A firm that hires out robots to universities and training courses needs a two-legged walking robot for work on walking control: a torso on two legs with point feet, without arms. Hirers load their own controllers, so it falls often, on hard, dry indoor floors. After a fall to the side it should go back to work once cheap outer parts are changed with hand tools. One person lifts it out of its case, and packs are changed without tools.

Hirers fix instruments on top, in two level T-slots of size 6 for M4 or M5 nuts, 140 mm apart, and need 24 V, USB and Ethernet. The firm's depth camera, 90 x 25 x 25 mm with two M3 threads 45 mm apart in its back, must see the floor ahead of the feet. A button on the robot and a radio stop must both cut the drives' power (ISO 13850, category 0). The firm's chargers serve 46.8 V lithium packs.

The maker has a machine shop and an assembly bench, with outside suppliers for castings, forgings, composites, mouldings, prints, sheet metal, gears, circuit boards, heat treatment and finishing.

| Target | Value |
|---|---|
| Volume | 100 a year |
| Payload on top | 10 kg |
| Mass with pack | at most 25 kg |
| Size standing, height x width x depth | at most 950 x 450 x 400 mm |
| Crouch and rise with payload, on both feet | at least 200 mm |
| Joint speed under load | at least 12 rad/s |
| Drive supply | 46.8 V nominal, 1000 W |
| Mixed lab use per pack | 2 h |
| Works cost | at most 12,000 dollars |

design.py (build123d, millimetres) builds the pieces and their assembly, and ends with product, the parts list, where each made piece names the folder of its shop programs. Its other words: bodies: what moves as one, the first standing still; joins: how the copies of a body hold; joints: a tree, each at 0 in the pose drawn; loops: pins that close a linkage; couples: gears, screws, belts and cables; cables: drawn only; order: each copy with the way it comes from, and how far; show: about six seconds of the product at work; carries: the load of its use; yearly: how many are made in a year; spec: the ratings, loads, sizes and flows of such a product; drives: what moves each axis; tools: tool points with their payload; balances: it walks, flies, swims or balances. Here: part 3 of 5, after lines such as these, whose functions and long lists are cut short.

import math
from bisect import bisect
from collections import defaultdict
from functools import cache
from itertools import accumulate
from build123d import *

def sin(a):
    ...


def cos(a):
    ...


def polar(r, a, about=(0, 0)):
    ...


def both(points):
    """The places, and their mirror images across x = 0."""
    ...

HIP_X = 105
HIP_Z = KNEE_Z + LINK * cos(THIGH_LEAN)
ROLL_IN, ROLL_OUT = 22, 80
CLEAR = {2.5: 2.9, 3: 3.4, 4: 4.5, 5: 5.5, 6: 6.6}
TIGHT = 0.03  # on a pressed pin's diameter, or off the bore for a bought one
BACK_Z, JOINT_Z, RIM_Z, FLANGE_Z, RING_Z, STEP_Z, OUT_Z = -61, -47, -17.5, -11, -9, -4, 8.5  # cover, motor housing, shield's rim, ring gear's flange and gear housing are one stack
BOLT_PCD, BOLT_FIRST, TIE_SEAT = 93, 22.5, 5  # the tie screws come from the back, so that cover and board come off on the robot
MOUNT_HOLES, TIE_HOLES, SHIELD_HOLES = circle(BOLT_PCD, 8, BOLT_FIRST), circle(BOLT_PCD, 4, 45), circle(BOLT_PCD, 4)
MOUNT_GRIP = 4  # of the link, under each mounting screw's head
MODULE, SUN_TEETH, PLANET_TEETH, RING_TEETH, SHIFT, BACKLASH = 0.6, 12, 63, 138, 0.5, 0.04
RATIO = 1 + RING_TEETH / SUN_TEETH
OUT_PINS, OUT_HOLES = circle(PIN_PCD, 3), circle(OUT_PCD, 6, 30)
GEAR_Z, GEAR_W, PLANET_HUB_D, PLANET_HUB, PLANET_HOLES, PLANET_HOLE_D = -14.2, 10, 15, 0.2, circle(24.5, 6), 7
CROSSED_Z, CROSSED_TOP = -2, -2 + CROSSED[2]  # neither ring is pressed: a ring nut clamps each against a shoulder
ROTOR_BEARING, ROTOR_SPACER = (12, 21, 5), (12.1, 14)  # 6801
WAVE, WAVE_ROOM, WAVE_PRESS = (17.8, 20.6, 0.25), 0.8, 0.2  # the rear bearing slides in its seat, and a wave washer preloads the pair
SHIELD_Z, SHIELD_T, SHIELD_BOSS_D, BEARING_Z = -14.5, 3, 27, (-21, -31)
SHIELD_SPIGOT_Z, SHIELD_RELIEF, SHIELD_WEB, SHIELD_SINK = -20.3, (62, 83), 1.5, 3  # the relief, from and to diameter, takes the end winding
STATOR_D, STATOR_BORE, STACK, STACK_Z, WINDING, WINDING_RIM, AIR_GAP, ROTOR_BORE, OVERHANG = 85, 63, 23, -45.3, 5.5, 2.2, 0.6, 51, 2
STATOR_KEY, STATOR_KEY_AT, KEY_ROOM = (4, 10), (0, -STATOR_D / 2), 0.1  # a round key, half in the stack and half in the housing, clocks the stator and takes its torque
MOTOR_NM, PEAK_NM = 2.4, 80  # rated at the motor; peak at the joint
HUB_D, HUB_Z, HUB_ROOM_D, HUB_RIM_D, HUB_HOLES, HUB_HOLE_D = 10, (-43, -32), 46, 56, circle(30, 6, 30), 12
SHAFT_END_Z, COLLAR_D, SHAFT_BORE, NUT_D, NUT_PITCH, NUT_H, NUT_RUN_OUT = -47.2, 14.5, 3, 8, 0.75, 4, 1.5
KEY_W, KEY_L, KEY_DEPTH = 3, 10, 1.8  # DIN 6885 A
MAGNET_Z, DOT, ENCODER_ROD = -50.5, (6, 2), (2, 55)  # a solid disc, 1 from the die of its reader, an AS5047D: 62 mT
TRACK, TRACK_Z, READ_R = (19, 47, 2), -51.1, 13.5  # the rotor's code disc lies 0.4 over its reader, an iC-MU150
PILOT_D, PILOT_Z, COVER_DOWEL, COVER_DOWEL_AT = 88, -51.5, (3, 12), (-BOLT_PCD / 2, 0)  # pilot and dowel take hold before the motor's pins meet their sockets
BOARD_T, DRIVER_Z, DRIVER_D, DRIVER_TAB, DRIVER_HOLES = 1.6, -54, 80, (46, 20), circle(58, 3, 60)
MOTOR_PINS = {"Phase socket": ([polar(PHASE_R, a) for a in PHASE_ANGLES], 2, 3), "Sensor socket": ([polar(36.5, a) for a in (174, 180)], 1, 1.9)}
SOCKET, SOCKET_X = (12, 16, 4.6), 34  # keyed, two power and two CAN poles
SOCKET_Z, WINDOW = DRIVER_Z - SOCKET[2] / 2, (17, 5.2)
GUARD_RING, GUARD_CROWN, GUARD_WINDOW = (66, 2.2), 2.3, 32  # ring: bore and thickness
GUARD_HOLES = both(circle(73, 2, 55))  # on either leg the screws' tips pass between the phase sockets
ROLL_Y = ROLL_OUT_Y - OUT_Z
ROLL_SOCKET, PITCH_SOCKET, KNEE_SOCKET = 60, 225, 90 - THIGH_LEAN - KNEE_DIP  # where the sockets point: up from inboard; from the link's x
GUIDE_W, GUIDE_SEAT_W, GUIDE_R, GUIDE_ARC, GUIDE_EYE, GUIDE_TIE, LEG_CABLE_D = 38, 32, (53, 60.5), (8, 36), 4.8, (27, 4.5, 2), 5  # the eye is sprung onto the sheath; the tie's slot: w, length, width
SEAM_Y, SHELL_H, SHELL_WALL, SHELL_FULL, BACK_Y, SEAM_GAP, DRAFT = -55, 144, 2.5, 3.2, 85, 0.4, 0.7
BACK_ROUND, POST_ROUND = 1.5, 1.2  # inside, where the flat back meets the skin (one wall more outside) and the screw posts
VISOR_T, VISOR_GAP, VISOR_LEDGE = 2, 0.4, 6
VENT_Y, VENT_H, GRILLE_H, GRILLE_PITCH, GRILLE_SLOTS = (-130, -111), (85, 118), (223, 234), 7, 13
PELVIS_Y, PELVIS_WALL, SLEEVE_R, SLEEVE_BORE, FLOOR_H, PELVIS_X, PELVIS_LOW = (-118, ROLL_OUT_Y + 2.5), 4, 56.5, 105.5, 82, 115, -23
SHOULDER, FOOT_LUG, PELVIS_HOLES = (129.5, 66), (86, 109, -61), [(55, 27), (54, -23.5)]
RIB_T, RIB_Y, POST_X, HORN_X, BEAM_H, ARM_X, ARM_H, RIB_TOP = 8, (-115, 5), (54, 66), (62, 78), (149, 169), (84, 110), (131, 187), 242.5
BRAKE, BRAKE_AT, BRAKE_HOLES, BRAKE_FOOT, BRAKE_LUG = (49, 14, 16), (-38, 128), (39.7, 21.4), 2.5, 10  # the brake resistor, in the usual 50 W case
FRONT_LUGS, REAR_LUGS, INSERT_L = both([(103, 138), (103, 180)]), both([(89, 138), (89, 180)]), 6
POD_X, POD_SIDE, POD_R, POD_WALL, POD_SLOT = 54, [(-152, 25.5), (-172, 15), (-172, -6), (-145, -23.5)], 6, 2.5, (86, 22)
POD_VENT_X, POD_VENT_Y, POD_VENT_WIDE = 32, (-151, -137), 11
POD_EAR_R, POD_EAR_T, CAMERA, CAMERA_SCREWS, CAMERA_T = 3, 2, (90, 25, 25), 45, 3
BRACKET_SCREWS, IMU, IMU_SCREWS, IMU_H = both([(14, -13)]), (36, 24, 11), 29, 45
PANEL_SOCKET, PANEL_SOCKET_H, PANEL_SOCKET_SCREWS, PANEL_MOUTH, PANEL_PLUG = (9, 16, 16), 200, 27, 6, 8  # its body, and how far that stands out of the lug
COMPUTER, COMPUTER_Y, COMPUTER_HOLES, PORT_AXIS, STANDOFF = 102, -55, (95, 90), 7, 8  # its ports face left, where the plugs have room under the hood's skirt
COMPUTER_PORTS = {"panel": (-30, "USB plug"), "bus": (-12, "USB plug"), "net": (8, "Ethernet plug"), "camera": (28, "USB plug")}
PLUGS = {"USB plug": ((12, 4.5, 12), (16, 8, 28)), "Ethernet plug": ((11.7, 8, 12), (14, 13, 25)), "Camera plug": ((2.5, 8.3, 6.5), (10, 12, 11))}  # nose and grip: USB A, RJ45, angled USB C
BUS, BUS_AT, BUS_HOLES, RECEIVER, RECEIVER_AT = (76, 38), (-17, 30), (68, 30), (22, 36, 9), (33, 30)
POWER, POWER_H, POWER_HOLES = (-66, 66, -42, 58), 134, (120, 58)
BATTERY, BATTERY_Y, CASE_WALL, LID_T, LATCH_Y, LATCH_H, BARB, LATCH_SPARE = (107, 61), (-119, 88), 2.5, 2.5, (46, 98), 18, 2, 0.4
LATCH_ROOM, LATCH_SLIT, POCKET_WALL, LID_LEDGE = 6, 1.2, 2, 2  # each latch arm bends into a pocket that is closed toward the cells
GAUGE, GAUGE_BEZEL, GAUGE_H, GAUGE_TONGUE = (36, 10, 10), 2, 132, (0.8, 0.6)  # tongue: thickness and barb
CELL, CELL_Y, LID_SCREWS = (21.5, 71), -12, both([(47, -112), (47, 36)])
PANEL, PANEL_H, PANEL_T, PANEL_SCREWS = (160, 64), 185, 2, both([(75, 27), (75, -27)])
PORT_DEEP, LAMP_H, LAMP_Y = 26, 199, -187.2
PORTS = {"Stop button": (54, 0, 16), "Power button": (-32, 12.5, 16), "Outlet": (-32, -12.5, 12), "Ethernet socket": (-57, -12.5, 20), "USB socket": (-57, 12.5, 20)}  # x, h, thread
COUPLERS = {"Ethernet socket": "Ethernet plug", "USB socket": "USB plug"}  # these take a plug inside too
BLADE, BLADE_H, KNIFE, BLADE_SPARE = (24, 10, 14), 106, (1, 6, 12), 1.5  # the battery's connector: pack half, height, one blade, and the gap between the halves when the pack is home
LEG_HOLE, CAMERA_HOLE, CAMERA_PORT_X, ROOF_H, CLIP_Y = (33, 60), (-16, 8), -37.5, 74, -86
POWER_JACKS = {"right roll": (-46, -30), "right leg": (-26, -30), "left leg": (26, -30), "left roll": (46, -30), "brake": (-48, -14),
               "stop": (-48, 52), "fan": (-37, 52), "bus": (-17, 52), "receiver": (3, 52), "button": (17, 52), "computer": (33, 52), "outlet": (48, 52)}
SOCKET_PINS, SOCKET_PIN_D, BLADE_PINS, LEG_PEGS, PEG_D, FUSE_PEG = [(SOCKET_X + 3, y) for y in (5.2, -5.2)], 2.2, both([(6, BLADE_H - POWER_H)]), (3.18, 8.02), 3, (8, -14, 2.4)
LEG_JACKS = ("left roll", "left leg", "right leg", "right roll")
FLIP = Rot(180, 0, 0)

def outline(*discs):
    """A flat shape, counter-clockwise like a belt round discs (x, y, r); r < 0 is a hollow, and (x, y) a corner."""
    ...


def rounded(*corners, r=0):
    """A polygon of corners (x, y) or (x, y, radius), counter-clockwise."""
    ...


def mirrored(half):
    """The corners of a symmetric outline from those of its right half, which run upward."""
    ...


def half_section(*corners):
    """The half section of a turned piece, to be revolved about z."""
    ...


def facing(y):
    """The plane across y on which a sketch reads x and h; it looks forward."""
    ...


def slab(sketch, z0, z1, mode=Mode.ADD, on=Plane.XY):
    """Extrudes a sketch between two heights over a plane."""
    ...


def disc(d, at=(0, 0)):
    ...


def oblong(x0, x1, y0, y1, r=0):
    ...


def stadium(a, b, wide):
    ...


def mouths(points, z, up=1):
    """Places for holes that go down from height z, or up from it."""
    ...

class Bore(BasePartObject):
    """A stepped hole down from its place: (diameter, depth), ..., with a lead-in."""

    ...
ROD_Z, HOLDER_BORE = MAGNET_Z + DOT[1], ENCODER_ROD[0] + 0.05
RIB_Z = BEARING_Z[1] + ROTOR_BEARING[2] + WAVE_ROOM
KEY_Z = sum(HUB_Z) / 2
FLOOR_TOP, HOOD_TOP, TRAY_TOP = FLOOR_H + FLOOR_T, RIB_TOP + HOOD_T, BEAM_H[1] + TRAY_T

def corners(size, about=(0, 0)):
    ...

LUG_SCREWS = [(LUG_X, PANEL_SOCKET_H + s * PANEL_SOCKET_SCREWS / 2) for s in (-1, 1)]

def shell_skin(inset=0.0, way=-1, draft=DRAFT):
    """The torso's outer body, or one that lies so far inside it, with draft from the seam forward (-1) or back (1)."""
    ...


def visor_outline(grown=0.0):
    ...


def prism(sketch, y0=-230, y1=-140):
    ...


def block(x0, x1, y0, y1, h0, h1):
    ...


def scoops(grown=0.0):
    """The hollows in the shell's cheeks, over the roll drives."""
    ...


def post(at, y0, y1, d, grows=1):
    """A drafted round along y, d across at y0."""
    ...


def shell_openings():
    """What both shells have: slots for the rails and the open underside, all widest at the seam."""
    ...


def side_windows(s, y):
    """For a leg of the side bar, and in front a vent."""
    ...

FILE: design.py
@cache
def front_forms():
    """The front shell's outer body, the room in it, and its openings toward the seam."""
    face = RIB_Y[0] - RIB_T / 2
    ledge = prism(visor_outline(SHELL_WALL)) - shell_skin(2 * VISOR_T)
    rebate = prism(visor_outline()) - shell_skin(VISOR_T + 0.15)
    bosses = [post(p, face, -200, 9).cut(prism(disc(5, p), face - INSERT_L - 1, face), post(p, face - INSERT_L, -200, 4.9, -1)) for p in FRONT_LUGS]
    ends = [(*polar(r, 180 - ROLL_SOCKET, (HIP_X, 0)), wide / 2 + 2.5) for r, wide in ((55, SOCKET[1]), (71, LEG_CABLE_D + 1))]
    ways = [Solid.extrude_taper(facing(PELVIS_Y[0]) * outline(*((s * x, h, r) for x, h, r in ends)).face(), (0, ROLL_Y + SOCKET_Z - 6 - PELVIS_Y[0], 0), 1) for s in (1, -1)]  # for the roll drives' plugs and cables
    openings = [*shell_openings(), *ways, prism(visor_outline(-VISOR_LEDGE)), prism(disc(3.1, (0, LAMP_H)))]
    return shell_skin().cut(rebate).cut(*scoops()), shell_skin(SHELL_WALL).cut(ledge).cut(*scoops(SHELL_WALL), *bosses, post((0, LAMP_H), LAMP_Y - 1, -200, 6)), openings


def make_front_shell():
    body, room, openings = front_forms()
    with BuildPart() as shell:
        add(body)
        add(room, mode=Mode.SUBTRACT)
        add(block(-200, 200, SEAM_Y - SEAM_GAP, 200, 0, 300), mode=Mode.SUBTRACT)
        for opening in (*openings, *side_windows(1, RIB_Y[0]), *side_windows(-1, RIB_Y[0])):
            add(opening, mode=Mode.SUBTRACT)
    return shell.part


def make_visor():
    """Smoked, so that the status lamp behind it shines through."""
    with BuildPart() as visor:
        add(shell_skin())
        add(prism(visor_outline(-VISOR_GAP)), mode=Mode.INTERSECT)
        add(shell_skin(VISOR_T), mode=Mode.SUBTRACT)
    return visor.part


PANEL_HOLES = [(x, PANEL_H + h) for x, h in PANEL_SCREWS]
WELL_SEAT = 4


def flat_backed(inset):
    """The rear shell's outer body, or the room in it, cut off flat at the back and rounded there."""
    with BuildPart() as body:
        add(shell_skin(inset, 1))
        add(block(-200, 200, BACK_Y - inset, 200, 0, 300), mode=Mode.SUBTRACT)
        fillet(body.faces().sort_by(Axis.Y)[-1].edges(), BACK_ROUND + SHELL_WALL - inset)
    return body.solid()


@cache
def rear_forms():
    """The rear shell's outer body with its screw wells, the room in it, and its openings toward the seam."""
    face, wall = RIB_Y[1] + RIB_T / 2, BACK_Y - SHELL_WALL
    body = flat_backed(0).cut(*(post(p, face + WELL_SEAT, 200, 8) for p in REAR_LUGS))
    with BuildPart() as room:
        add(flat_backed(SHELL_WALL))
        add([*(post(p, face, 200, 12) for p in REAR_LUGS), *(post(p, BACK_Y - 7, 200, 8) for p in PANEL_HOLES)], mode=Mode.SUBTRACT)
        fillet([edge for root in room.faces().filter_by(Plane.XZ).sort_by(Axis.Y)[-1].inner_wires() for edge in root.edges()], POST_ROUND)
    ports = [oblong(-POST_X[0], POST_X[0], 0, BEAM_H[0]), oblong(8 - PANEL[0] / 2, PANEL[0] / 2 - 8, PANEL_H + 5 - PANEL[1] / 2, PANEL_H - 5 + PANEL[1] / 2, 8)]
    holes = [*(prism(disc(CLEAR[4], p), face - 1, BACK_Y) for p in REAR_LUGS), *(prism(disc(4, p), BACK_Y - 8, 200) for p in PANEL_HOLES)]
    grille = [stadium(*(((k - (GRILLE_SLOTS - 1) / 2) * GRILLE_PITCH, h) for h in GRILLE_H), GRILLE_PITCH / 2) for k in range(GRILLE_SLOTS)]
    return body, room.solid(), [*shell_openings(), *(prism(port, wall - 1, 200) for port in (*ports, *grille)), *holes]


def make_rear_shell():
    body, room, openings = rear_forms()
    with BuildPart() as shell:
        add(body)
        add(room, mode=Mode.SUBTRACT)
        add(block(-200, 200, -300, SEAM_Y + SEAM_GAP, 0, 300), mode=Mode.SUBTRACT)
        for opening in (*openings, *side_windows(1, RIB_Y[1]), *side_windows(-1, RIB_Y[1])):
            add(opening, mode=Mode.SUBTRACT)
    return shell.part


def panel_outline():
    with BuildSketch() as plate:
        RectangleRounded(*PANEL, 5)
        with Locations(*PANEL_SCREWS):
            Circle(CLEAR[3] / 2, mode=Mode.SUBTRACT)
        with Locations(*corners((FAN_P, FAN_P))):
            Circle(CLEAR[5] / 2, mode=Mode.SUBTRACT)
        for x, h, d in PORTS.values():
            add(disc(d + 0.3, (x, h)), mode=Mode.SUBTRACT)
        for k in range(-3, 4):
            with Locations((0, 5 * k)):
                SlotOverall(2 * math.sqrt(17.5**2 - (5 * k) ** 2), 3, mode=Mode.SUBTRACT)
    return plate.sketch


def make_port_panel():
    with BuildPart() as panel:
        extrude(panel_outline(), PANEL_T)
    return panel.part


# ---- Camera pod
POD_TILT = math.degrees(math.atan2(POD_SIDE[3][0] - POD_SIDE[2][0], POD_SIDE[2][1] - POD_SIDE[3][1]))  # the camera looks so far down
POD_FACE = Plane((0, *((a + b) / 2 for a, b in zip(*POD_SIDE[2:]))), x_dir=(1, 0, 0), z_dir=(0, -cos(POD_TILT), -sin(POD_TILT)))
CAMERA_FACE = POD_FACE.offset(-POD_WALL - 1)
CAMERA_BACK = CAMERA_FACE.offset(-CAMERA[2])


def make_camera_pod():
    back, top, low, x = PELVIS_Y[0], POD_SIDE[0][1], POD_SIDE[3][1], POD_X - POD_R
    with BuildPart() as core:
        with BuildSketch(Plane.YZ):
            add(rounded(*POD_SIDE, (back + 20, low), (back + 20, top)))
            offset(amount=-POD_R, kind=Kind.INTERSECTION)
        extrude(amount=x, both=True)
        add(prism(rounded(*mirrored([(x - 9, low + POD_R - 1), (x, low + POD_R + 8, 8), (x, top - POD_R - 7, 8), (x - 8, top - POD_R + 1)])), -200, 0), mode=Mode.INTERSECT)
    with BuildPart() as pod:
        add(offset(core.part, POD_R, mode=Mode.PRIVATE))
        for u, h in both(PELVIS_HOLES):
            root = math.copysign(x - 3, u), math.copysign(top - 2 * POD_R, h)
            slab(outline((u, h, POD_EAR_R), (*root, 2.5 * POD_EAR_R)), -back, POD_EAR_T - back, on=Plane.XZ)
        add(offset(core.part, POD_R - POD_WALL, mode=Mode.PRIVATE), mode=Mode.SUBTRACT)
        add(block(-100, 100, back, 0, -50, 50), mode=Mode.SUBTRACT)
        slab(stadium(*both([((POD_SLOT[0] - POD_SLOT[1]) / 2, 0)]), POD_SLOT[1]), -POD_WALL - 6, 1, Mode.SUBTRACT, POD_FACE)
        for s in (1, -1):
            slab(stadium(*((s * POD_VENT_X, y) for y in POD_VENT_Y), POD_VENT_WIDE), top - 2 * POD_R, top + 1, Mode.SUBTRACT)
        with Locations(facing(back - POD_EAR_T)), Locations(*both(PELVIS_HOLES)):
            Bore((CLEAR[2.5], POD_EAR_T))
    return pod.part


def plug_nose_room(name):
    """The mouth of a socket, going down from z = 0."""
    wide, high, deep = PLUGS[name][0]
    return block(-wide / 2, wide / 2, -high / 2, high / 2, -deep, 0)


def make_camera():
    wide, high, deep = CAMERA
    with BuildPart() as camera:
        slab(stadium(*both([((wide - high) / 2, 0)]), high), -deep, 0)
        for x, d in ((-32, 9), (-11, 15), (18, 9), (33, 6)):  # two imagers, projector and colour lens
            with Locations((x, 2, 0)):
                Bore((d, 1.5))
        with Locations(*mouths(both([(CAMERA_SCREWS / 2, 0)]), -deep, -1)):
            Bore((3, 4))
        add(Pos(CAMERA_PORT_X, 0, -deep) * FLIP * plug_nose_room("Camera plug"), mode=Mode.SUBTRACT)
    return camera.part


CAMERA_LIP, CAMERA_FOOT_H, CAMERA_WIDE = 7, -19.5, 56


def camera_bend():
    """y and h of the bracket's inner corner, and how far that is from the camera's screws."""
    y, run = PELVIS_Y[0] - CAMERA_T, (PELVIS_Y[0] - CAMERA_T - CAMERA_BACK.origin.Y) / sin(POD_TILT)
    return y, CAMERA_BACK.origin.Z - run * cos(POD_TILT), run

def make_camera_bracket():
    y, h, run = camera_bend()
    tip = polar(run + CAMERA_LIP, 90 + POD_TILT, (y, h))
    with BuildPart() as bracket:
        slab(rounded((y, CAMERA_FOOT_H), (y + CAMERA_T, CAMERA_FOOT_H), (y + CAMERA_T, h + CAMERA_T * sin(POD_TILT / 2) / cos(POD_TILT / 2), 2 * CAMERA_T), polar(CAMERA_T, POD_TILT, tip), tip, (y, h, CAMERA_T)),
             -CAMERA_WIDE / 2, CAMERA_WIDE / 2, on=Plane.YZ)
        with Locations(CAMERA_BACK), Locations(*both([(CAMERA_SCREWS / 2, 0)])):
            Bore((CLEAR[3], CAMERA_T))
        with Locations(facing(y)), Locations(*BRACKET_SCREWS):
            Bore((3, CAMERA_T))
    return bracket.part


# ---- Battery
CASE_TOP, LID_H = FLOOR_TOP + BATTERY[1], FLOOR_TOP + BATTERY[1] - 2.5 - LID_T
CELL_X, PROTECTION, GUARD_GAP, SENSE_PLUG = -6, (8, 110, 40), 7, (5, 20, 6)
BLADE_BASE = BATTERY_Y[0] - (RIB_Y[0] - RIB_T / 2 - STANDOFF) - BLADE_SPARE


def make_battery_case():
    x, (nose, tail), middle, wall = BATTERY[0] / 2, BATTERY_Y, FLOOR_TOP + BATTERY[1] / 2, BACK_Y - SHELL_WALL
    with BuildPart() as case:
        slab(rounded(*mirrored([(x, nose, 3), (x, BACK_Y)])), FLOOR_TOP, CASE_TOP)
        add(prism(rounded(*mirrored([(x + 3, FLOOR_H + 2, 9), (x + 3, CASE_TOP + 3, 5)])), BACK_Y, tail))
        for inset, low, high in ((0, FLOOR_TOP + CASE_WALL, LID_H - LID_LEDGE), (LID_LEDGE, LID_H - LID_LEDGE, LID_H), (0, LID_H, CASE_TOP)):  # the lid lies on a ledge all round
            slab(oblong(CASE_WALL + inset - x, x - CASE_WALL - inset, nose + CASE_WALL + inset, BACK_Y - inset, 1), low, high, Mode.SUBTRACT)
        add(prism(oblong(-GAUGE[0] / 2 - 0.2, GAUGE[0] / 2 + 0.2, GAUGE_H - GAUGE[1] / 2 - 0.2, GAUGE_H + GAUGE[1] / 2 + 0.2), BACK_Y, tail), mode=Mode.SUBTRACT)
        for at in LID_SCREWS:
            slab(oblong(at[0] - 4.5, at[0] + 4.5, at[1] - 5, at[1] + 4, 2), FLOOR_TOP + 1, LID_H)
        with Locations(*mouths(LID_SCREWS, LID_H)):
            Bore((2.2, 9))
        add(prism(oblong(-BLADE[0] / 2 - 2, BLADE[0] / 2 + 2, FLOOR_TOP + 1, BLADE_H + BLADE[1] / 2 + 2), nose + 1, nose + 16))
        add(prism(oblong(-BLADE[0] / 2 - 0.2, BLADE[0] / 2 + 0.2, BLADE_H - BLADE[1] / 2 - 0.2, BLADE_H + BLADE[1] / 2 + 0.2), nose, nose + BLADE[2]), mode=Mode.SUBTRACT)
        add(prism(oblong(2 - BLADE[0] / 2, BLADE[0] / 2 - 2, BLADE_H + 1 - BLADE[1] / 2, BLADE_H - 1 + BLADE[1] / 2), nose, nose + 16), mode=Mode.SUBTRACT)
        for s in (1, -1):  # two latch arms, squeezed together to let go
            reach = LATCH_H / 2 + LATCH_SLIT
            add(block(*sorted((s * (x - LATCH_ROOM - POCKET_WALL), s * x)), LATCH_Y[0] - POCKET_WALL, BACK_Y, middle - reach - POCKET_WALL, middle + reach + POCKET_WALL))
            add(block(*sorted((s * (x - LATCH_ROOM), s * (x + 4))), LATCH_Y[0], tail, middle - reach, middle + reach), mode=Mode.SUBTRACT)
            arm = [(x - CASE_WALL, LATCH_Y[0]), (x, LATCH_Y[0]), (x, wall - 8), (POST_X[0] + BARB, wall - LATCH_SPARE - 1), (POST_X[0] + BARB, wall - LATCH_SPARE), (x, wall - LATCH_SPARE), (x, LATCH_Y[1]), (x - CASE_WALL, LATCH_Y[1])]
            slab(rounded(*[(s * u, v) for u, v in arm][::s]), middle - LATCH_H / 2, middle + LATCH_H / 2)
    return case.part


def make_battery_lid():
    x = BATTERY[0] / 2 - CASE_WALL - 0.3
    with BuildPart() as lid:
        slab(oblong(-x, x, BATTERY_Y[0] + CASE_WALL + 0.3, BACK_Y - 0.3, 1.5), 0, LID_T)
        with Locations(*mouths(LID_SCREWS, LID_T)):
            Bore((3.3, LID_T))
    return lid.part


def make_charge_gauge():
    """Its bezel lies on z = 0: four bars, and the key that lights them. A tongue at each end snaps behind the pack's rear plate."""
    (wide, high, deep), (thick, barb), catch = GAUGE, GAUGE_TONGUE, BACK_Y - BATTERY_Y[1] - 0.1
    with BuildPart() as gauge:
        slab(oblong(-wide / 2, wide / 2, -high / 2, high / 2), -deep, 0)
        slab(oblong(-wide / 2 - GAUGE_BEZEL, wide / 2 + GAUGE_BEZEL, -high / 2 - GAUGE_BEZEL, high / 2 + GAUGE_BEZEL, GAUGE_BEZEL), 0, 1)
        for s in (1, -1):
            for shape, mode in (([(-2 * thick, 1 - deep), (-thick, 1 - deep), (-thick, -1), (1, -1), (1, 0), (-2 * thick, 0)], Mode.SUBTRACT), ([(0, catch - 3), (barb, catch), (0, catch)], Mode.ADD)):
                slab(rounded(*[(s * (wide / 2 + u), z) for u, z in shape][::s]), -high / 2, high / 2, mode, Plane.XZ)
        with Locations((-5, 0, 1)), GridLocations(6, 1, 4, 1):
            Box(4.5, 2.5, 0.8, mode=Mode.SUBTRACT)
        slab(disc(7, (13, 0)), 1, 1.6)
    return gauge.part


def make_cell_block():
    """Thirteen 21700 cells in two rows, welded in series."""
    (d, length), step = CELL, CELL[0] - 0.2
    with BuildPart() as cells:
        with BuildSketch(Plane.YZ):
            with Locations(*[(k * step / 2, d / 2 + k % 2 * step * cos(30)) for k in range(-6, 7)]):
                Circle(d / 2)
        extrude(amount=length / 2, both=True)
    return cells.part


def sense_nose(inset=0.0):
    """One corner is cut, so that the plug goes in one way only."""
    x, y = SENSE_PLUG[0] / 2 - 0.5 - inset, SENSE_PLUG[1] / 2 - 1 - inset
    return rounded((-x, -y), (x, -y), (x, y - x), (0, y), (-x, y))


def make_protection_board():
    with BuildPart() as board:
        Box(*PROTECTION, align=(Align.CENTER, Align.CENTER, Align.MIN))
        slab(sense_nose(TIGHT / 2), PROTECTION[2] - 5, PROTECTION[2], Mode.SUBTRACT)
    return board.part


def make_sense_plug():
    with BuildPart() as plug:
        Box(*SENSE_PLUG, align=(Align.CENTER, Align.CENTER, Align.MIN))
        slab(sense_nose(), -5, 0)
    return plug.part


def make_battery_plug():
    """Its mouth lies on z = 0. The slots are taller than the blades and have funnels; the floating contacts are drawn as their walls"""
    slot, tall = (KNIFE[0] - TIGHT) / 2, KNIFE[1] / 2 + 1.2
    with BuildPart() as plug:
        Box(*BLADE, align=(Align.CENTER, Align.CENTER, Align.MAX))
        for x, _ in BLADE_PINS:
            slab(rounded(*((x + u, z) for u, z in mirrored([(slot, -KNIFE[2]), (slot, -2.5), (slot + 1.5, 0)]))), -tall, tall, Mode.SUBTRACT, Plane.XZ)
    return plug.part


def make_battery_socket():
    """It stands on z = 0."""
    with BuildPart() as socket:
        Box(*BLADE[:2], BLADE_BASE, align=(Align.CENTER, Align.CENTER, Align.MIN))
        with Locations(*((x, 0, BLADE_BASE) for x, _ in BLADE_PINS)):
            Box(*KNIFE, align=(Align.CENTER, Align.CENTER, Align.MIN))
        chamfer(socket.edges().group_by(Axis.Z)[-1], 0.3)
    return socket.part


# ---- Electrics
def make_brake_resistor():
    (long, wide, high), reach = BRAKE, BRAKE_HOLES[1] / 2 + 4
    with BuildPart() as resistor:
        slab(oblong(-wide / 2, wide / 2, 0, high, 1), -long / 2, long / 2, on=Plane.YZ)
        for x, y in corners(BRAKE_HOLES)[1:3]:
            slab(oblong(x - 4.5, x + 4.5, *sorted((0, math.copysign(reach, y)))) - disc(3.2, (x, y)), 0, BRAKE_FOOT)
        with Locations((0, 0, high / 2)):
            Box(long + 2 * BRAKE_LUG, 3, 1)  # solder lugs
    return resistor.part


@cache
def make_lead_plug(name):
    """Origin in its socket's mouth; the plug comes from +z."""
    (wide, high, deep), grip = PLUGS[name]
    with BuildPart() as plug:
        Box(wide + TIGHT, high + TIGHT, deep, align=(Align.CENTER, Align.CENTER, Align.MAX))
        slab(oblong(-grip[0] / 2, grip[0] / 2, -grip[1] / 2, grip[1] / 2, 1), 0, grip[2])
    return plug.part


def panel_nose(inset):
    """One corner is cut, so that the plug goes in one way only."""
    x, y = PANEL_SOCKET[0] / 2 - inset, PANEL_SOCKET[1] / 2 - inset
    return rounded((-x, -y), (x, -y), (x, y - 2), (x - 2, y), (-x, y))


def make_panel_socket():
    """Its flange lies on z = 0; the plug comes from +z."""
    (wide, high, deep), holes = PANEL_SOCKET, [(0, h - PANEL_SOCKET_H) for _, h in LUG_SCREWS]
    with BuildPart() as socket:
        slab(oblong(-wide / 2, wide / 2, -high / 2, high / 2, 1), PANEL_MOUTH - deep, PANEL_MOUTH)
        slab(stadium(*holes, wide), 0, 2)
        slab(panel_nose(1), 0, PANEL_MOUTH, Mode.SUBTRACT)
        with Locations(*mouths(holes, 2)):
            Bore((CLEAR[3], 2))
    return socket.part


def make_panel_plug():
    wide, high, _ = PANEL_SOCKET
    with BuildPart() as body:
        slab(panel_nose(1 - TIGHT / 2), 0, PANEL_MOUTH)
        slab(oblong(-wide / 2, wide / 2, -high / 2, high / 2, 1), PANEL_MOUTH, PANEL_MOUTH + PANEL_PLUG)
    return body.part


def make_module(size, holes):
    """A potted module with a flange of 2 mm at each end."""
    with BuildPart() as module:
        slab(oblong(-size[0] / 2, size[0] / 2, -size[1] / 2, size[1] / 2, 2), 0, size[2])
        for at in holes:
            slab(disc(size[0] / 2 if at[1] else size[1] / 2, at), 2, size[2], Mode.SUBTRACT)
        with Locations(*mouths(holes, 2)):
            Bore((CLEAR[3], 2))
    return module.part


def make_board(edges, holes):
    with BuildPart() as board:
        with BuildSketch():
            add(oblong(*edges, 3))
            with Locations(*corners(holes)):
                Circle(1.6, mode=Mode.SUBTRACT)
        extrude(amount=BOARD_T)
    return board.part


def make_power_board():
    pegs = [(x + LEG_PEGS[0], h + s * LEG_PEGS[1]) for x, h in (POWER_JACKS[name] for name in LEG_JACKS) for s in (1, -1)]
    with BuildPart() as board:
        add(make_board(POWER, POWER_HOLES))
        with Locations(*pegs, *BLADE_PINS):
            Hole(PEG_D / 2)
        with Locations(FUSE_PEG[:2]):
            Hole(FUSE_PEG[2] / 2)
    return board.part


def make_bus_board():
    return make_board([s * side / 2 for side in BUS for s in (-1, 1)], BUS_HOLES)


def computer_port(name):
    return Pos(COMPUTER_PORTS[name][0], COMPUTER / 2, BOARD_T + PORT_AXIS) * Rot(-90, 0, 0)


def make_computer():
    with BuildPart() as computer:
        add(make_board((-COMPUTER / 2, COMPUTER / 2) * 2, COMPUTER_HOLES))
        slab(disc(62, (0, -8)), BOARD_T, 16)  # blower
        slab(disc(36, (0, -8)) - disc(18, (0, -8)), 8, 16, Mode.SUBTRACT)
        slab(oblong(-32, 32, 12, 36), BOARD_T, 16)
        with Locations((0, 30, 10)), GridLocations(3, 1, 20, 1):
            Box(2, 12, 10, mode=Mode.SUBTRACT)  # fins
        for name, (x, plug) in COMPUTER_PORTS.items():
            slab(oblong(x - 7.5, x + 7.5, 37, COMPUTER / 2), BOARD_T, 15)
            add(computer_port(name) * plug_nose_room(plug), mode=Mode.SUBTRACT)
        slab(oblong(-35, 35, -35, 20), -5, 0)  # memory and storage
    return computer.part


@cache
def make_port(name):
    """A round panel unit: its collar lies on z = 0, its thread and body go down."""
    d = PORTS[name][2]
    with BuildPart() as port:
        revolve(half_section((0, -PORT_DEEP), (d / 2 - 1, -PORT_DEEP), (d / 2 - 1, -12), (d / 2, -12), (d / 2, 0), (d / 2 + 1.5, 0), (d / 2 + 1.5, 2.5, 0.6), (0, 2.5)))
        hollow = {"USB socket": oblong(-6.5, 6.5, -2.8, 2.8), "Ethernet socket": oblong(-6, 6, -4, 4) + oblong(-3, 3, -6.5, 0), "Outlet": disc(9) - disc(2)}
        slab(hollow[name], -6, 2.5, Mode.SUBTRACT)
        if name in COUPLERS:
            add(Pos(0, 0, -PORT_DEEP) * FLIP * plug_nose_room(COUPLERS[name]), mode=Mode.SUBTRACT)
    return port.part


def make_lamp():
    with BuildPart() as lamp:
        revolve(half_section((0, 0), (1.9, 0), (1.9, 1), (1.5, 1), (1.5, 5.2, 1.2), (0, 5.2)))
        Box(3, 0.5, 4, align=(Align.CENTER, Align.CENTER, Align.MAX))
    return lamp.part


# ---- Bought units, as their makers give them
PARALLEL_KEY_B = 3  # width
PARALLEL_KEY_H = 3  # height
PARALLEL_KEY_L = 10  # length over the round ends
PARALLEL_KEY_CHAMFER = 0.2  # chamfer of the long edges


def make_parallel_key_key():
    with BuildPart() as key:
        with BuildSketch():
            SlotOverall(PARALLEL_KEY_L, PARALLEL_KEY_B)
        extrude(amount=PARALLEL_KEY_H)
        chamfer(key.faces().sort_by(Axis.Z)[0].edges() + key.faces().sort_by(Axis.Z)[-1].edges(), PARALLEL_KEY_CHAMFER)
    return key.part


FAN_S = 40  # side of the square frame
FAN_T = 10  # depth of the frame
FAN_P = 32  # pitch of the four screw holes
FAN_HOLE = 3.5  # screw hole
FAN_FL = 5  # thickness of each of the two flanges
FAN_BORE = 37.4  # air duct's inner diameter
FAN_HUB = 21  # rotor hub's diameter
FAN_BLADES = 7  # blades
FAN_ARMS = 3  # struts that hold the motor
FAN_ARM = 2  # depth of the struts
FAN_WIRE = 1.2  # lead's outer diameter


def make_fan_frame():
    with BuildPart() as frame:
        with BuildSketch(Plane.XY, Plane.XY.offset(FAN_T - FAN_FL)):
            RectangleRounded(FAN_S, FAN_S, (FAN_S - FAN_P) * 0.42)
        extrude(amount=FAN_FL)
        with Locations((0, 0, FAN_T / 2)):
            Cylinder(FAN_S / 2 - 0.2, FAN_T)
            Cylinder(FAN_BORE / 2, FAN_T, mode=Mode.SUBTRACT)
        with Locations((0, 0, FAN_ARM / 2)):
            Cylinder(FAN_HUB / 2, FAN_ARM)  # motor's base, with the circuit board inside
        reach = (FAN_BORE + 1 - FAN_HUB) / 2 + 1
        for k in range(FAN_ARMS):
            with Locations(Location((0, 0, 0), (0, 0, 360 / FAN_ARMS * k - 90)) * Location((FAN_HUB / 2 - 1 + reach / 2, 0, FAN_ARM / 2))):
                Box(reach, 2 * FAN_WIRE + 1.4, FAN_ARM)
        with Locations(*[(x, y, FAN_T / 2) for x in (-FAN_P / 2, FAN_P / 2) for y in (-FAN_P / 2, FAN_P / 2)]):
            Cylinder(FAN_HOLE / 2, FAN_T, mode=Mode.SUBTRACT)
        with Locations((0, -FAN_HUB / 2 + 1 - FAN_S / 2, FAN_WIRE / 2)):
            Box(2 * FAN_WIRE + 0.1, FAN_S, FAN_WIRE + 0.1, mode=Mode.SUBTRACT)  # the leads' channel, out through the flange
    return frame.part


def make_fan_rotor():
    low, high = FAN_ARM + 0.4, FAN_T - 0.5
    tall, tip = high - low - 0.8, FAN_BORE / 2 - 0.012 * FAN_S - 0.1
    with BuildPart() as blade:
        for r, lean in ((FAN_HUB / 2 - 0.6, 48), (tip + 2, 28)):
            c, s = math.cos(math.radians(lean)), math.sin(math.radians(lean))
            half = tall / s / 2 * 0.94
            with BuildSketch(Plane((r, 0, (low + high) / 2), (0, c, s), (1, 0, 0))):
                with BuildLine():
                    ThreePointArc((-half, 0), (0, half * 0.14 + 0.5 + FAN_S / 150), (half, 0))
                    ThreePointArc((half, 0), (0, half * 0.14), (-half, 0))
                make_face()
        loft()
        with Locations((0, 0, (low + high) / 2)):
            Cylinder(tip, high - low, mode=Mode.INTERSECT)
    with BuildPart() as rotor:
        with Locations((0, 0, (low + high) / 2)):
            Cylinder(FAN_HUB / 2, high - low)
        fillet(rotor.edges().group_by(Axis.Z)[-1], FAN_HUB * 0.04)
        for k in range(FAN_BLADES):
            add(blade.part.rotate(Axis.Z, 360 / FAN_BLADES * k))
    return rotor.part


EMERGENCY_STOP_D = 16  # threaded body in the hole
EMERGENCY_STOP_COLLAR = 20  # collar diameter
EMERGENCY_STOP_COLLAR_H = 5  # collar height
EMERGENCY_STOP_HEAD = 30  # mushroom head diameter
EMERGENCY_STOP_HEAD_H = 14  # head height
EMERGENCY_STOP_RISE = 27  # head's top above the panel, without a key
EMERGENCY_STOP_TRAVEL = 4  # travel to the latch
EMERGENCY_STOP_KEY_D = 0  # lock barrel in the head, 0 for twist release
EMERGENCY_STOP_PANEL = 2  # panel thickness that it is drawn for
EMERGENCY_STOP_MAX_PANEL = 3.5  # thickest panel
EMERGENCY_STOP_NUT = 20  # fixing ring diameter
EMERGENCY_STOP_NUT_H = 4  # fixing ring height
EMERGENCY_STOP_DEEP = 28  # depth behind the panel's front, without solder tabs
EMERGENCY_STOP_BLOCK_W = 8.8  # width of one contact block
EMERGENCY_STOP_BLOCK_L = 17.8  # length of the contact blocks
EMERGENCY_STOP_BLOCKS = 2  # contact blocks side by side
EMERGENCY_STOP_SCREW = 0  # head of a terminal screw, turned from behind (0: solder tabs)
EMERGENCY_STOP_TERM_W = 2.8  # solder tab's width (0: screw terminals)
EMERGENCY_STOP_TERM_T = 0.5  # solder tab's thickness
EMERGENCY_STOP_TERM_L = 6  # solder tab's length


def make_emergency_stop_body():
    with BuildPart() as body:
        Cylinder(EMERGENCY_STOP_COLLAR / 2, EMERGENCY_STOP_COLLAR_H, align=(Align.CENTER, Align.CENTER, Align.MIN))
        fillet(body.edges().group_by(Axis.Z)[-1], 1.2)
        Cylinder(EMERGENCY_STOP_D / 2, EMERGENCY_STOP_MAX_PANEL + EMERGENCY_STOP_NUT_H + 2, rotation=(180, 0, 0), align=(Align.CENTER, Align.CENTER, Align.MIN))
        with Locations((0, 0, EMERGENCY_STOP_COLLAR_H)):
            Cylinder(0.41 * EMERGENCY_STOP_D + 0.15, 2 * EMERGENCY_STOP_TRAVEL + 2, mode=Mode.SUBTRACT)  # the head's stem slides here
    return body.part


def make_emergency_stop_head():
    with BuildPart() as head:
        with Locations((0, 0, EMERGENCY_STOP_RISE - EMERGENCY_STOP_HEAD_H / 2)):
            Cylinder(EMERGENCY_STOP_HEAD / 2, EMERGENCY_STOP_HEAD_H)
        fillet(head.edges().group_by(Axis.Z)[-1], 0.5 * EMERGENCY_STOP_HEAD_H)
        fillet(head.edges().group_by(Axis.Z)[0], 1.5)
        with Locations((0, 0, EMERGENCY_STOP_COLLAR_H - 0.8)):
            Cylinder(0.41 * EMERGENCY_STOP_D, EMERGENCY_STOP_RISE - EMERGENCY_STOP_COLLAR_H - 2, align=(Align.CENTER, Align.CENTER, Align.MIN))
        if EMERGENCY_STOP_KEY_D:
            with Locations((0, 0, EMERGENCY_STOP_RISE - 1)):
                Cylinder(EMERGENCY_STOP_KEY_D / 2, 5, align=(Align.CENTER, Align.CENTER, Align.MIN))
            with Locations((0, 0, EMERGENCY_STOP_RISE + 4)):
                Box(2, 0.55 * EMERGENCY_STOP_KEY_D, 6, mode=Mode.SUBTRACT)  # keyway
        else:
            with BuildSketch(Plane.XY.offset(EMERGENCY_STOP_RISE)):  # arrows that show the way to turn
                for a in (0, 120, 240):
                    SlotArc(CenterArc((0, 0), 0.19 * EMERGENCY_STOP_HEAD, a, 60), 0.035 * EMERGENCY_STOP_HEAD)
                    with Locations(Location((0.19 * EMERGENCY_STOP_HEAD * math.cos(math.radians(a)), 0.19 * EMERGENCY_STOP_HEAD * math.sin(math.radians(a)), 0), (0, 0, a + 30))):
                        RegularPolygon(0.07 * EMERGENCY_STOP_HEAD, 3)
            extrude(amount=-0.7, mode=Mode.SUBTRACT)
    return head.part


def make_emergency_stop_nut():
    with BuildPart() as nut:
        with Locations((0, 0, -EMERGENCY_STOP_PANEL - EMERGENCY_STOP_NUT_H / 2)):
            Cylinder(EMERGENCY_STOP_NUT / 2, EMERGENCY_STOP_NUT_H)
            with PolarLocations(EMERGENCY_STOP_NUT / 2, 12):
                Cylinder(0.05 * EMERGENCY_STOP_NUT, EMERGENCY_STOP_NUT_H, mode=Mode.SUBTRACT)
            Cylinder(EMERGENCY_STOP_D / 2, EMERGENCY_STOP_NUT_H, mode=Mode.SUBTRACT)
    return nut.part


def make_emergency_stop_contacts():
    top = -EMERGENCY_STOP_MAX_PANEL - EMERGENCY_STOP_NUT_H - 2
    with BuildPart() as contacts:
        with Locations((0, 0, top - 3)):
            Box(EMERGENCY_STOP_COLLAR, EMERGENCY_STOP_COLLAR, 6)  # coupling on the body's end
        fillet(contacts.edges().filter_by(Axis.Z), 2)
        with Locations((0, 0, (top - 6 - EMERGENCY_STOP_DEEP) / 2)):
            with GridLocations(EMERGENCY_STOP_BLOCK_W, 0, EMERGENCY_STOP_BLOCKS, 1):
                Box(EMERGENCY_STOP_BLOCK_W - 0.3, EMERGENCY_STOP_BLOCK_L, EMERGENCY_STOP_DEEP + top - 6)
        if EMERGENCY_STOP_SCREW:
            with GridLocations(EMERGENCY_STOP_BLOCK_W, EMERGENCY_STOP_BLOCK_L, EMERGENCY_STOP_BLOCKS, 2):
                with Locations((0, 0, 8 - EMERGENCY_STOP_DEEP)):
                    Box(4.5, 12, 4.5, mode=Mode.SUBTRACT)  # the wire goes in at the block's end
            with GridLocations(EMERGENCY_STOP_BLOCK_W, EMERGENCY_STOP_BLOCK_L - 10, EMERGENCY_STOP_BLOCKS, 2):
                with Locations((0, 0, -EMERGENCY_STOP_DEEP)):
                    Cylinder(EMERGENCY_STOP_SCREW / 2 + 0.5, 6, mode=Mode.SUBTRACT)
                with Locations((0, 0, 2.2 - EMERGENCY_STOP_DEEP)):
                    Cylinder(EMERGENCY_STOP_SCREW / 2, 2.4)  # terminal screw, sunk
                with Locations((0, 0, 1 - EMERGENCY_STOP_DEEP)):
                    Box(EMERGENCY_STOP_SCREW, 1, 1.6, mode=Mode.SUBTRACT)
        else:
            with Locations((0, 0, -EMERGENCY_STOP_DEEP - EMERGENCY_STOP_TERM_L / 2)):
                with GridLocations(EMERGENCY_STOP_BLOCK_W, EMERGENCY_STOP_BLOCK_L - 1.6 * EMERGENCY_STOP_TERM_W, EMERGENCY_STOP_BLOCKS, 2):
                    Box(EMERGENCY_STOP_TERM_W, EMERGENCY_STOP_TERM_T, EMERGENCY_STOP_TERM_L)
    return contacts.part


PANEL_PUSH_BUTTON_BARREL = 16  # barrel thread, major diameter
PANEL_PUSH_BUTTON_HEAD = 18  # head diameter
PANEL_PUSH_BUTTON_HEAD_H = 2  # head height
PANEL_PUSH_BUTTON_BUTTON = 12  # button diameter
PANEL_PUSH_BUTTON_RAISE = 0.3  # how far the button stands above the head
PANEL_PUSH_BUTTON_TRAVEL = 2.5  # button travel
PANEL_PUSH_BUTTON_THREAD_L = 15  # threaded length behind the panel's front
PANEL_PUSH_BUTTON_DEPTH = 26  # depth behind the panel's front, without the tabs
PANEL_PUSH_BUTTON_TABS = [[-4.0, 0], [0, 0], [4.0, 0]]  # tabs' places, x and y
PANEL_PUSH_BUTTON_TAB_L = 7  # tab length
PANEL_PUSH_BUTTON_NUT = 18  # nut across flats
PANEL_PUSH_BUTTON_PANEL = 2  # panel thickness for which the nut is drawn
PANEL_PUSH_BUTTON_RING = []  # diameter of the light ring, on lit sizes


def make_panel_push_button_body():
    with BuildPart() as body:
        with Locations((0, 0, PANEL_PUSH_BUTTON_HEAD_H / 2)):
            Cylinder(PANEL_PUSH_BUTTON_HEAD / 2, PANEL_PUSH_BUTTON_HEAD_H)
        chamfer(body.edges().sort_by(Axis.Z)[-1], 0.8)
        with Locations((0, 0, -PANEL_PUSH_BUTTON_THREAD_L / 2)):
            Cylinder(PANEL_PUSH_BUTTON_BARREL / 2, PANEL_PUSH_BUTTON_THREAD_L)
        with Locations((0, 0, -PANEL_PUSH_BUTTON_DEPTH / 2)):
            Cylinder(PANEL_PUSH_BUTTON_BARREL / 2 - 1, PANEL_PUSH_BUTTON_DEPTH)  # plastic switch block
        with Locations(*[(x, y, -PANEL_PUSH_BUTTON_DEPTH - PANEL_PUSH_BUTTON_TAB_L / 2) for x, y in PANEL_PUSH_BUTTON_TABS]):
            Box(0.5, 2.2 if PANEL_PUSH_BUTTON_BARREL < 14 else 2.8, PANEL_PUSH_BUTTON_TAB_L)
        with Locations(*[Location((x, y, -PANEL_PUSH_BUTTON_DEPTH - PANEL_PUSH_BUTTON_TAB_L + 2), (0, 90, 0)) for x, y in PANEL_PUSH_BUTTON_TABS]):
            Cylinder(0.6, 1, mode=Mode.SUBTRACT)
        for ring in PANEL_PUSH_BUTTON_RING:  # light ring round the button
            with Locations((0, 0, PANEL_PUSH_BUTTON_HEAD_H)):
                Cylinder(ring / 2, 0.5, mode=Mode.SUBTRACT)
        with Locations((0, 0, PANEL_PUSH_BUTTON_HEAD_H - 2.6 - PANEL_PUSH_BUTTON_TRAVEL)):
            Cylinder(PANEL_PUSH_BUTTON_BUTTON / 2 + 0.1, 9, align=(Align.CENTER, Align.CENTER, Align.MIN), mode=Mode.SUBTRACT)
    return body.part


def make_panel_push_button_button():
    with BuildPart() as button:
        with Locations((0, 0, PANEL_PUSH_BUTTON_HEAD_H - 2.5)):
            Cylinder(PANEL_PUSH_BUTTON_BUTTON / 2, 2.5 + PANEL_PUSH_BUTTON_RAISE, align=(Align.CENTER, Align.CENTER, Align.MIN))
        fillet(button.edges().sort_by(Axis.Z)[-1], 0.25)
    return button.part


def make_panel_push_button_nut():
    with BuildPart() as nut:
        with BuildSketch(Plane.XY.offset(-PANEL_PUSH_BUTTON_PANEL)):
            RegularPolygon(PANEL_PUSH_BUTTON_NUT / 2, 6, major_radius=False)
            Circle(PANEL_PUSH_BUTTON_BARREL / 2 + 0.04, mode=Mode.SUBTRACT)
        extrude(amount=-3)
    return nut.part


# ---- Where each copy lies, what it moves with, and the order of assembly
PLACES, BODIES, JOINS, JOINTS, LOOPS, COUPLES, DRIVES, CABLES, GROUPS, ORDER = defaultdict(list), defaultdict(list, torso=[]), [], [], [], [], [], [], [], []
TORSO, HANDS = Pos(0, 0, HIP_Z), (("left", 1), ("right", -1))


def put(piece, place, body="torso"):
    PLACES[piece].append(place)
    BODIES[body].append(name := f"{piece}-{len(PLACES[piece])}")
    return name


def point(frame, *p):
    return [round(v, 3) for v in (frame * Pos(*p)).position]


def way(frame, *d):
    return [round(b - a, 6) for a, b in zip(frame.position, (frame * Pos(*d)).position)]


def step(copies, direction=None, travel=30):
    return {"put": [copies] if isinstance(copies, str) else copies, **({"from": list(direction), "travel": travel} if direction else {})}


def group(name, *steps):
    GROUPS.append({"group": name, "steps": list(steps)})
    return "@" + name


def join(a, others, how):
    JOINS.extend([a, b, how] for b in ([others] if isinstance(others, str) else others))


def fit(piece, frame, points, z, body="torso", up=1, travel=30):
    """Puts copies in at those places of a frame, from above or from below, and gives the step."""
    return step([put(piece, frame * place, body) for place in mouths(points, z, up)], way(frame, 0, 0, up), travel)


def hinge(name, on, moves, at, axis, span=None):
    JOINTS.append({"name": name, "type": "hinge", "on": on, "moves": moves, "at": at, "axis": axis, **({"range": span} if span else {})})


def drive(name, frame, fixed, output, pin_way, joint, axis, cover, plug, pitch=False, guard=None):
    """One drive, built aside. pin_way: where its first planet lies; guard: the frame of a knee drive's guard. Gives the group, its plug, its cover and its output frame."""
    lead = math.degrees(math.atan2(*(Vector(pin_way).dot(Vector(way(frame, *d))) for d in ((0, 1, 0), (1, 0, 0)))))
    out, spin, rotor_body = frame * Rot(0, 0, lead), frame * Rot(0, 0, RATIO * lead), f"{name} rotor"
    front, rear = way(frame, 0, 0, 1), way(frame, 0, 0, -1)

    gear_housing, clamp, ring = (put(piece, frame, fixed) for piece in ("Gear housing", "Clamp ring", "Ring gear"))
    races = [put("Output bearing outer ring", frame * Pos(0, 0, CROSSED_Z), fixed), put("Output bearing inner ring", frame * Pos(0, 0, CROSSED_Z), output)]
    carrier, carrier_nut, rod = put("Carrier", out, output), put("Carrier nut", out, output), put("Encoder rod", out * Pos(0, 0, ROD_Z), output)
    pins = fit("Planet pin", out, OUT_PINS, GEAR_Z, output)
    join(carrier, pins["put"], "press")
    planets, wheels = [], []
    for k, at in enumerate(OUT_PINS):
        body, place = f"{name} planet {k + 1}", out * Pos(*at, GEAR_Z) * Rot(0, 0, 120 * k - (lead + 120 * k) * RING_TEETH / PLANET_TEETH)
        wheel, needles = put("Planet", place, body), put("Planet bearing", place, body)
        join(wheel, needles, "press")
        hinge(body, output, body, point(out, *at, GEAR_Z + GEAR_W / 2), axis)
        COUPLES.append({"follows": body, "drive": joint, "ratio": -RING_TEETH / PLANET_TEETH, "between": [wheel, ring], "planet": True})
        planets.append(group(body, step(wheel), step(needles, front, 10)))
        wheels.append(wheel)

    shaft, sun, hub, rotor = (put(piece, spin, rotor_body) for piece in ("Rotor shaft", "Sun gear", "Rotor hub", "Motor rotor"))
    key = put("Key", spin * Plane((HUB_D / 2 - KEY_DEPTH, 0, KEY_Z), x_dir=(0, 0, 1), z_dir=(1, 0, 0)).location, rotor_body)
    track, holder, dot = put("Encoder ring", spin * Pos(0, 0, TRACK_Z), rotor_body), put("Magnet holder", out, output), put("Encoder magnet", out * Pos(0, 0, MAGNET_Z), output)
    shield, housing, stator = (put(piece, frame, fixed) for piece in (*(("Grey shield", "Grey motor housing") if pitch else ("Shield", "Motor housing")), "Motor stator"))
    bearings = [[put("Rotor bearing outer ring", frame * Pos(0, 0, z), fixed), put("Rotor bearing inner ring", frame * Pos(0, 0, z), rotor_body)] for z in BEARING_Z]
    sleeve, shim = put("Rotor spacer", spin * Pos(0, 0, BEARING_Z[1] + ROTOR_BEARING[2]), rotor_body), put("Rotor shim", spin * Pos(0, 0, HUB_Z[1]), rotor_body)
    nut, wave = put("Rotor nut", spin * Pos(0, 0, HUB_Z[0] - NUT_H), rotor_body), put("Wave washer", frame * Pos(0, 0, RIB_Z - WAVE_ROOM - WAVE_PRESS), fixed)
    stator_key, dowel = put("Dowel 4x10", frame * Pos(*STATOR_KEY_AT, STACK_Z), fixed), put("Dowel 3x12", frame * Pos(*COVER_DOWEL_AT, JOINT_Z - COVER_DOWEL[1] / 2), fixed)
    join(shield, bearings[0][0], "press")
    join(housing, dowel, "press")
    for a, b in ((hub, [rotor, track]), (housing, [stator, stator_key]), (rod, [carrier, holder]), (holder, [dot])):
        join(a, b, "glue")
    hinge(rotor_body, fixed, rotor_body, point(frame, 0, 0, KEY_Z), axis)
    COUPLES.append({"follows": rotor_body, "drive": joint, "ratio": RATIO, "between": [sun, wheels[0]], "planet": True})
    DRIVES.append({"joint": name, "by": [stator, rotor], "rated": MOTOR_NM * RATIO, "peak": PEAK_NM, "speed": 860, "brake": False})  # rated before the 3 % that the gears lose

    face = frame * Pos(0, 0, DRIVER_Z + BOARD_T) * FLIP  # the board's power side looks at the cover
    contacts = [put(piece, face * Pos(*at), fixed) for piece, (points, _, _) in MOTOR_PINS.items() for at in points]
    mouth = frame * Plane((SOCKET_X + SOCKET[0], 0, SOCKET_Z), x_dir=(0, 1, 0), z_dir=(1, 0, 0)).location
    cover, pad, board = put(cover, frame, fixed), put("Gap pad", frame, fixed), put("Driver board", face, fixed)
    socket, plug = put("Drive socket", mouth, fixed), put(plug, mouth, fixed)
    join(cover, pad, "glue")
    join(board, [socket, *contacts], "solder")
    join(socket, plug, "press")  # it latches
    lid = [step(cover), step(pad, front, 15)]
    if guard:
        lid += [step(put("Knee guard", guard * Pos(0, 0, BACK_Z), fixed), rear, 10), fit("Sunk screw M2.5x6", guard, GUARD_HOLES, BACK_Z - GUARD_RING[1], fixed, -1)]
    lid += [step(group(f"{name} board", step(board), step(socket, rear, 10), step(contacts, front, 10)), front, 20), fit("Button screw M3x8", frame, DRIVER_HOLES, DRIVER_Z + BOARD_T, fixed)]

    built = group(
        f"{name} drive", step(gear_housing), step(group(f"{name} carrier", step(carrier), pins, step(rod, rear, 15), step(races, front, 20), step(carrier_nut, front, 15)), front, 65), step(clamp, front, 15),
        step(ring, rear, 60), *(step(p, rear, 55) for p in planets), step(sun, rear, 55),
        step(group(f"{name} rotor unit", step(shield), step(bearings[0], front, 12), step([sleeve, wave], rear, 20), step(bearings[1], rear, 10),
                   step(shaft, front, 45), step(shim, rear, 20), step(key, way(spin, 1, 0, 0), 10),
                   step(group(f"{name} hub", step(hub), step(rotor, rear, 35)), rear, 35), step(nut, rear, 15), step(track, rear, 10)), rear, 55),
        fit("Screw M2.5x12", frame, SHIELD_HOLES, RIM_Z + SHIELD_SINK, fixed, -1, 50), step(group(f"{name} magnet", step(holder), step(dot, rear, 10)), rear, 10),
        step(group(f"{name} stator", step(housing), step(dowel, rear, 10), step(stator, rear, 40), step(stator_key, rear, 25)), rear, 45),
        step(group(f"{name} cover", *lid), rear, 20), fit("Screw M3x55", frame, TIE_HOLES, BACK_Z + TIE_SEAT, fixed, -1, 60))
    return built, step(plug, way(frame, 1, 0, 0), 12), cover, out


def link_frame(s, y, z, lean):
    return Plane((s * HIP_X, y, z), x_dir=(0, sin(lean), -cos(lean)), z_dir=(1, 0, 0)).location


def axis_frame(at, socket, output):
    return Plane(tuple(at), x_dir=tuple(socket), z_dir=tuple(output)).location


def cable(d, finish, *points):
    """points: (body, frame, place, direction), the last two in that frame."""
    CABLES.append({"d": d, "finish": finish, "through": [[body, point(frame, *p), way(frame, *Vector(v).normalized())] for body, frame, p, v in points]})


def roll_frame(s):
    return axis_frame((s * HIP_X, ROLL_Y, HIP_Z), (-s * cos(ROLL_SOCKET), 0, sin(ROLL_SOCKET)), (0, 1, 0))

def roll_drive(hand, s):
    name, roll, axis = f"{hand} hip roll", roll_frame(s), [0, -s, 0]
    hinge(name, "torso", f"{hand} hip", [s * HIP_X, 0, HIP_Z], axis, [-ROLL_IN, ROLL_OUT])
    unit, plug, cover, out = drive(name, roll, "torso", f"{hand} hip", (s, 0, 0), name, axis, "Roll drive cover", "Drive plug")
    cap = put("Roll cap", roll * Pos(0, 0, BACK_Z))
    join(cap, cover, "snap")
    ORDER.extend([step(unit, (0, -1, 0), 50), fit("Screw M4x30", roll, MOUNT_HOLES, MOUNT_GRIP, travel=40), plug, step(cap, (0, -1, 0), 10)])
    return out
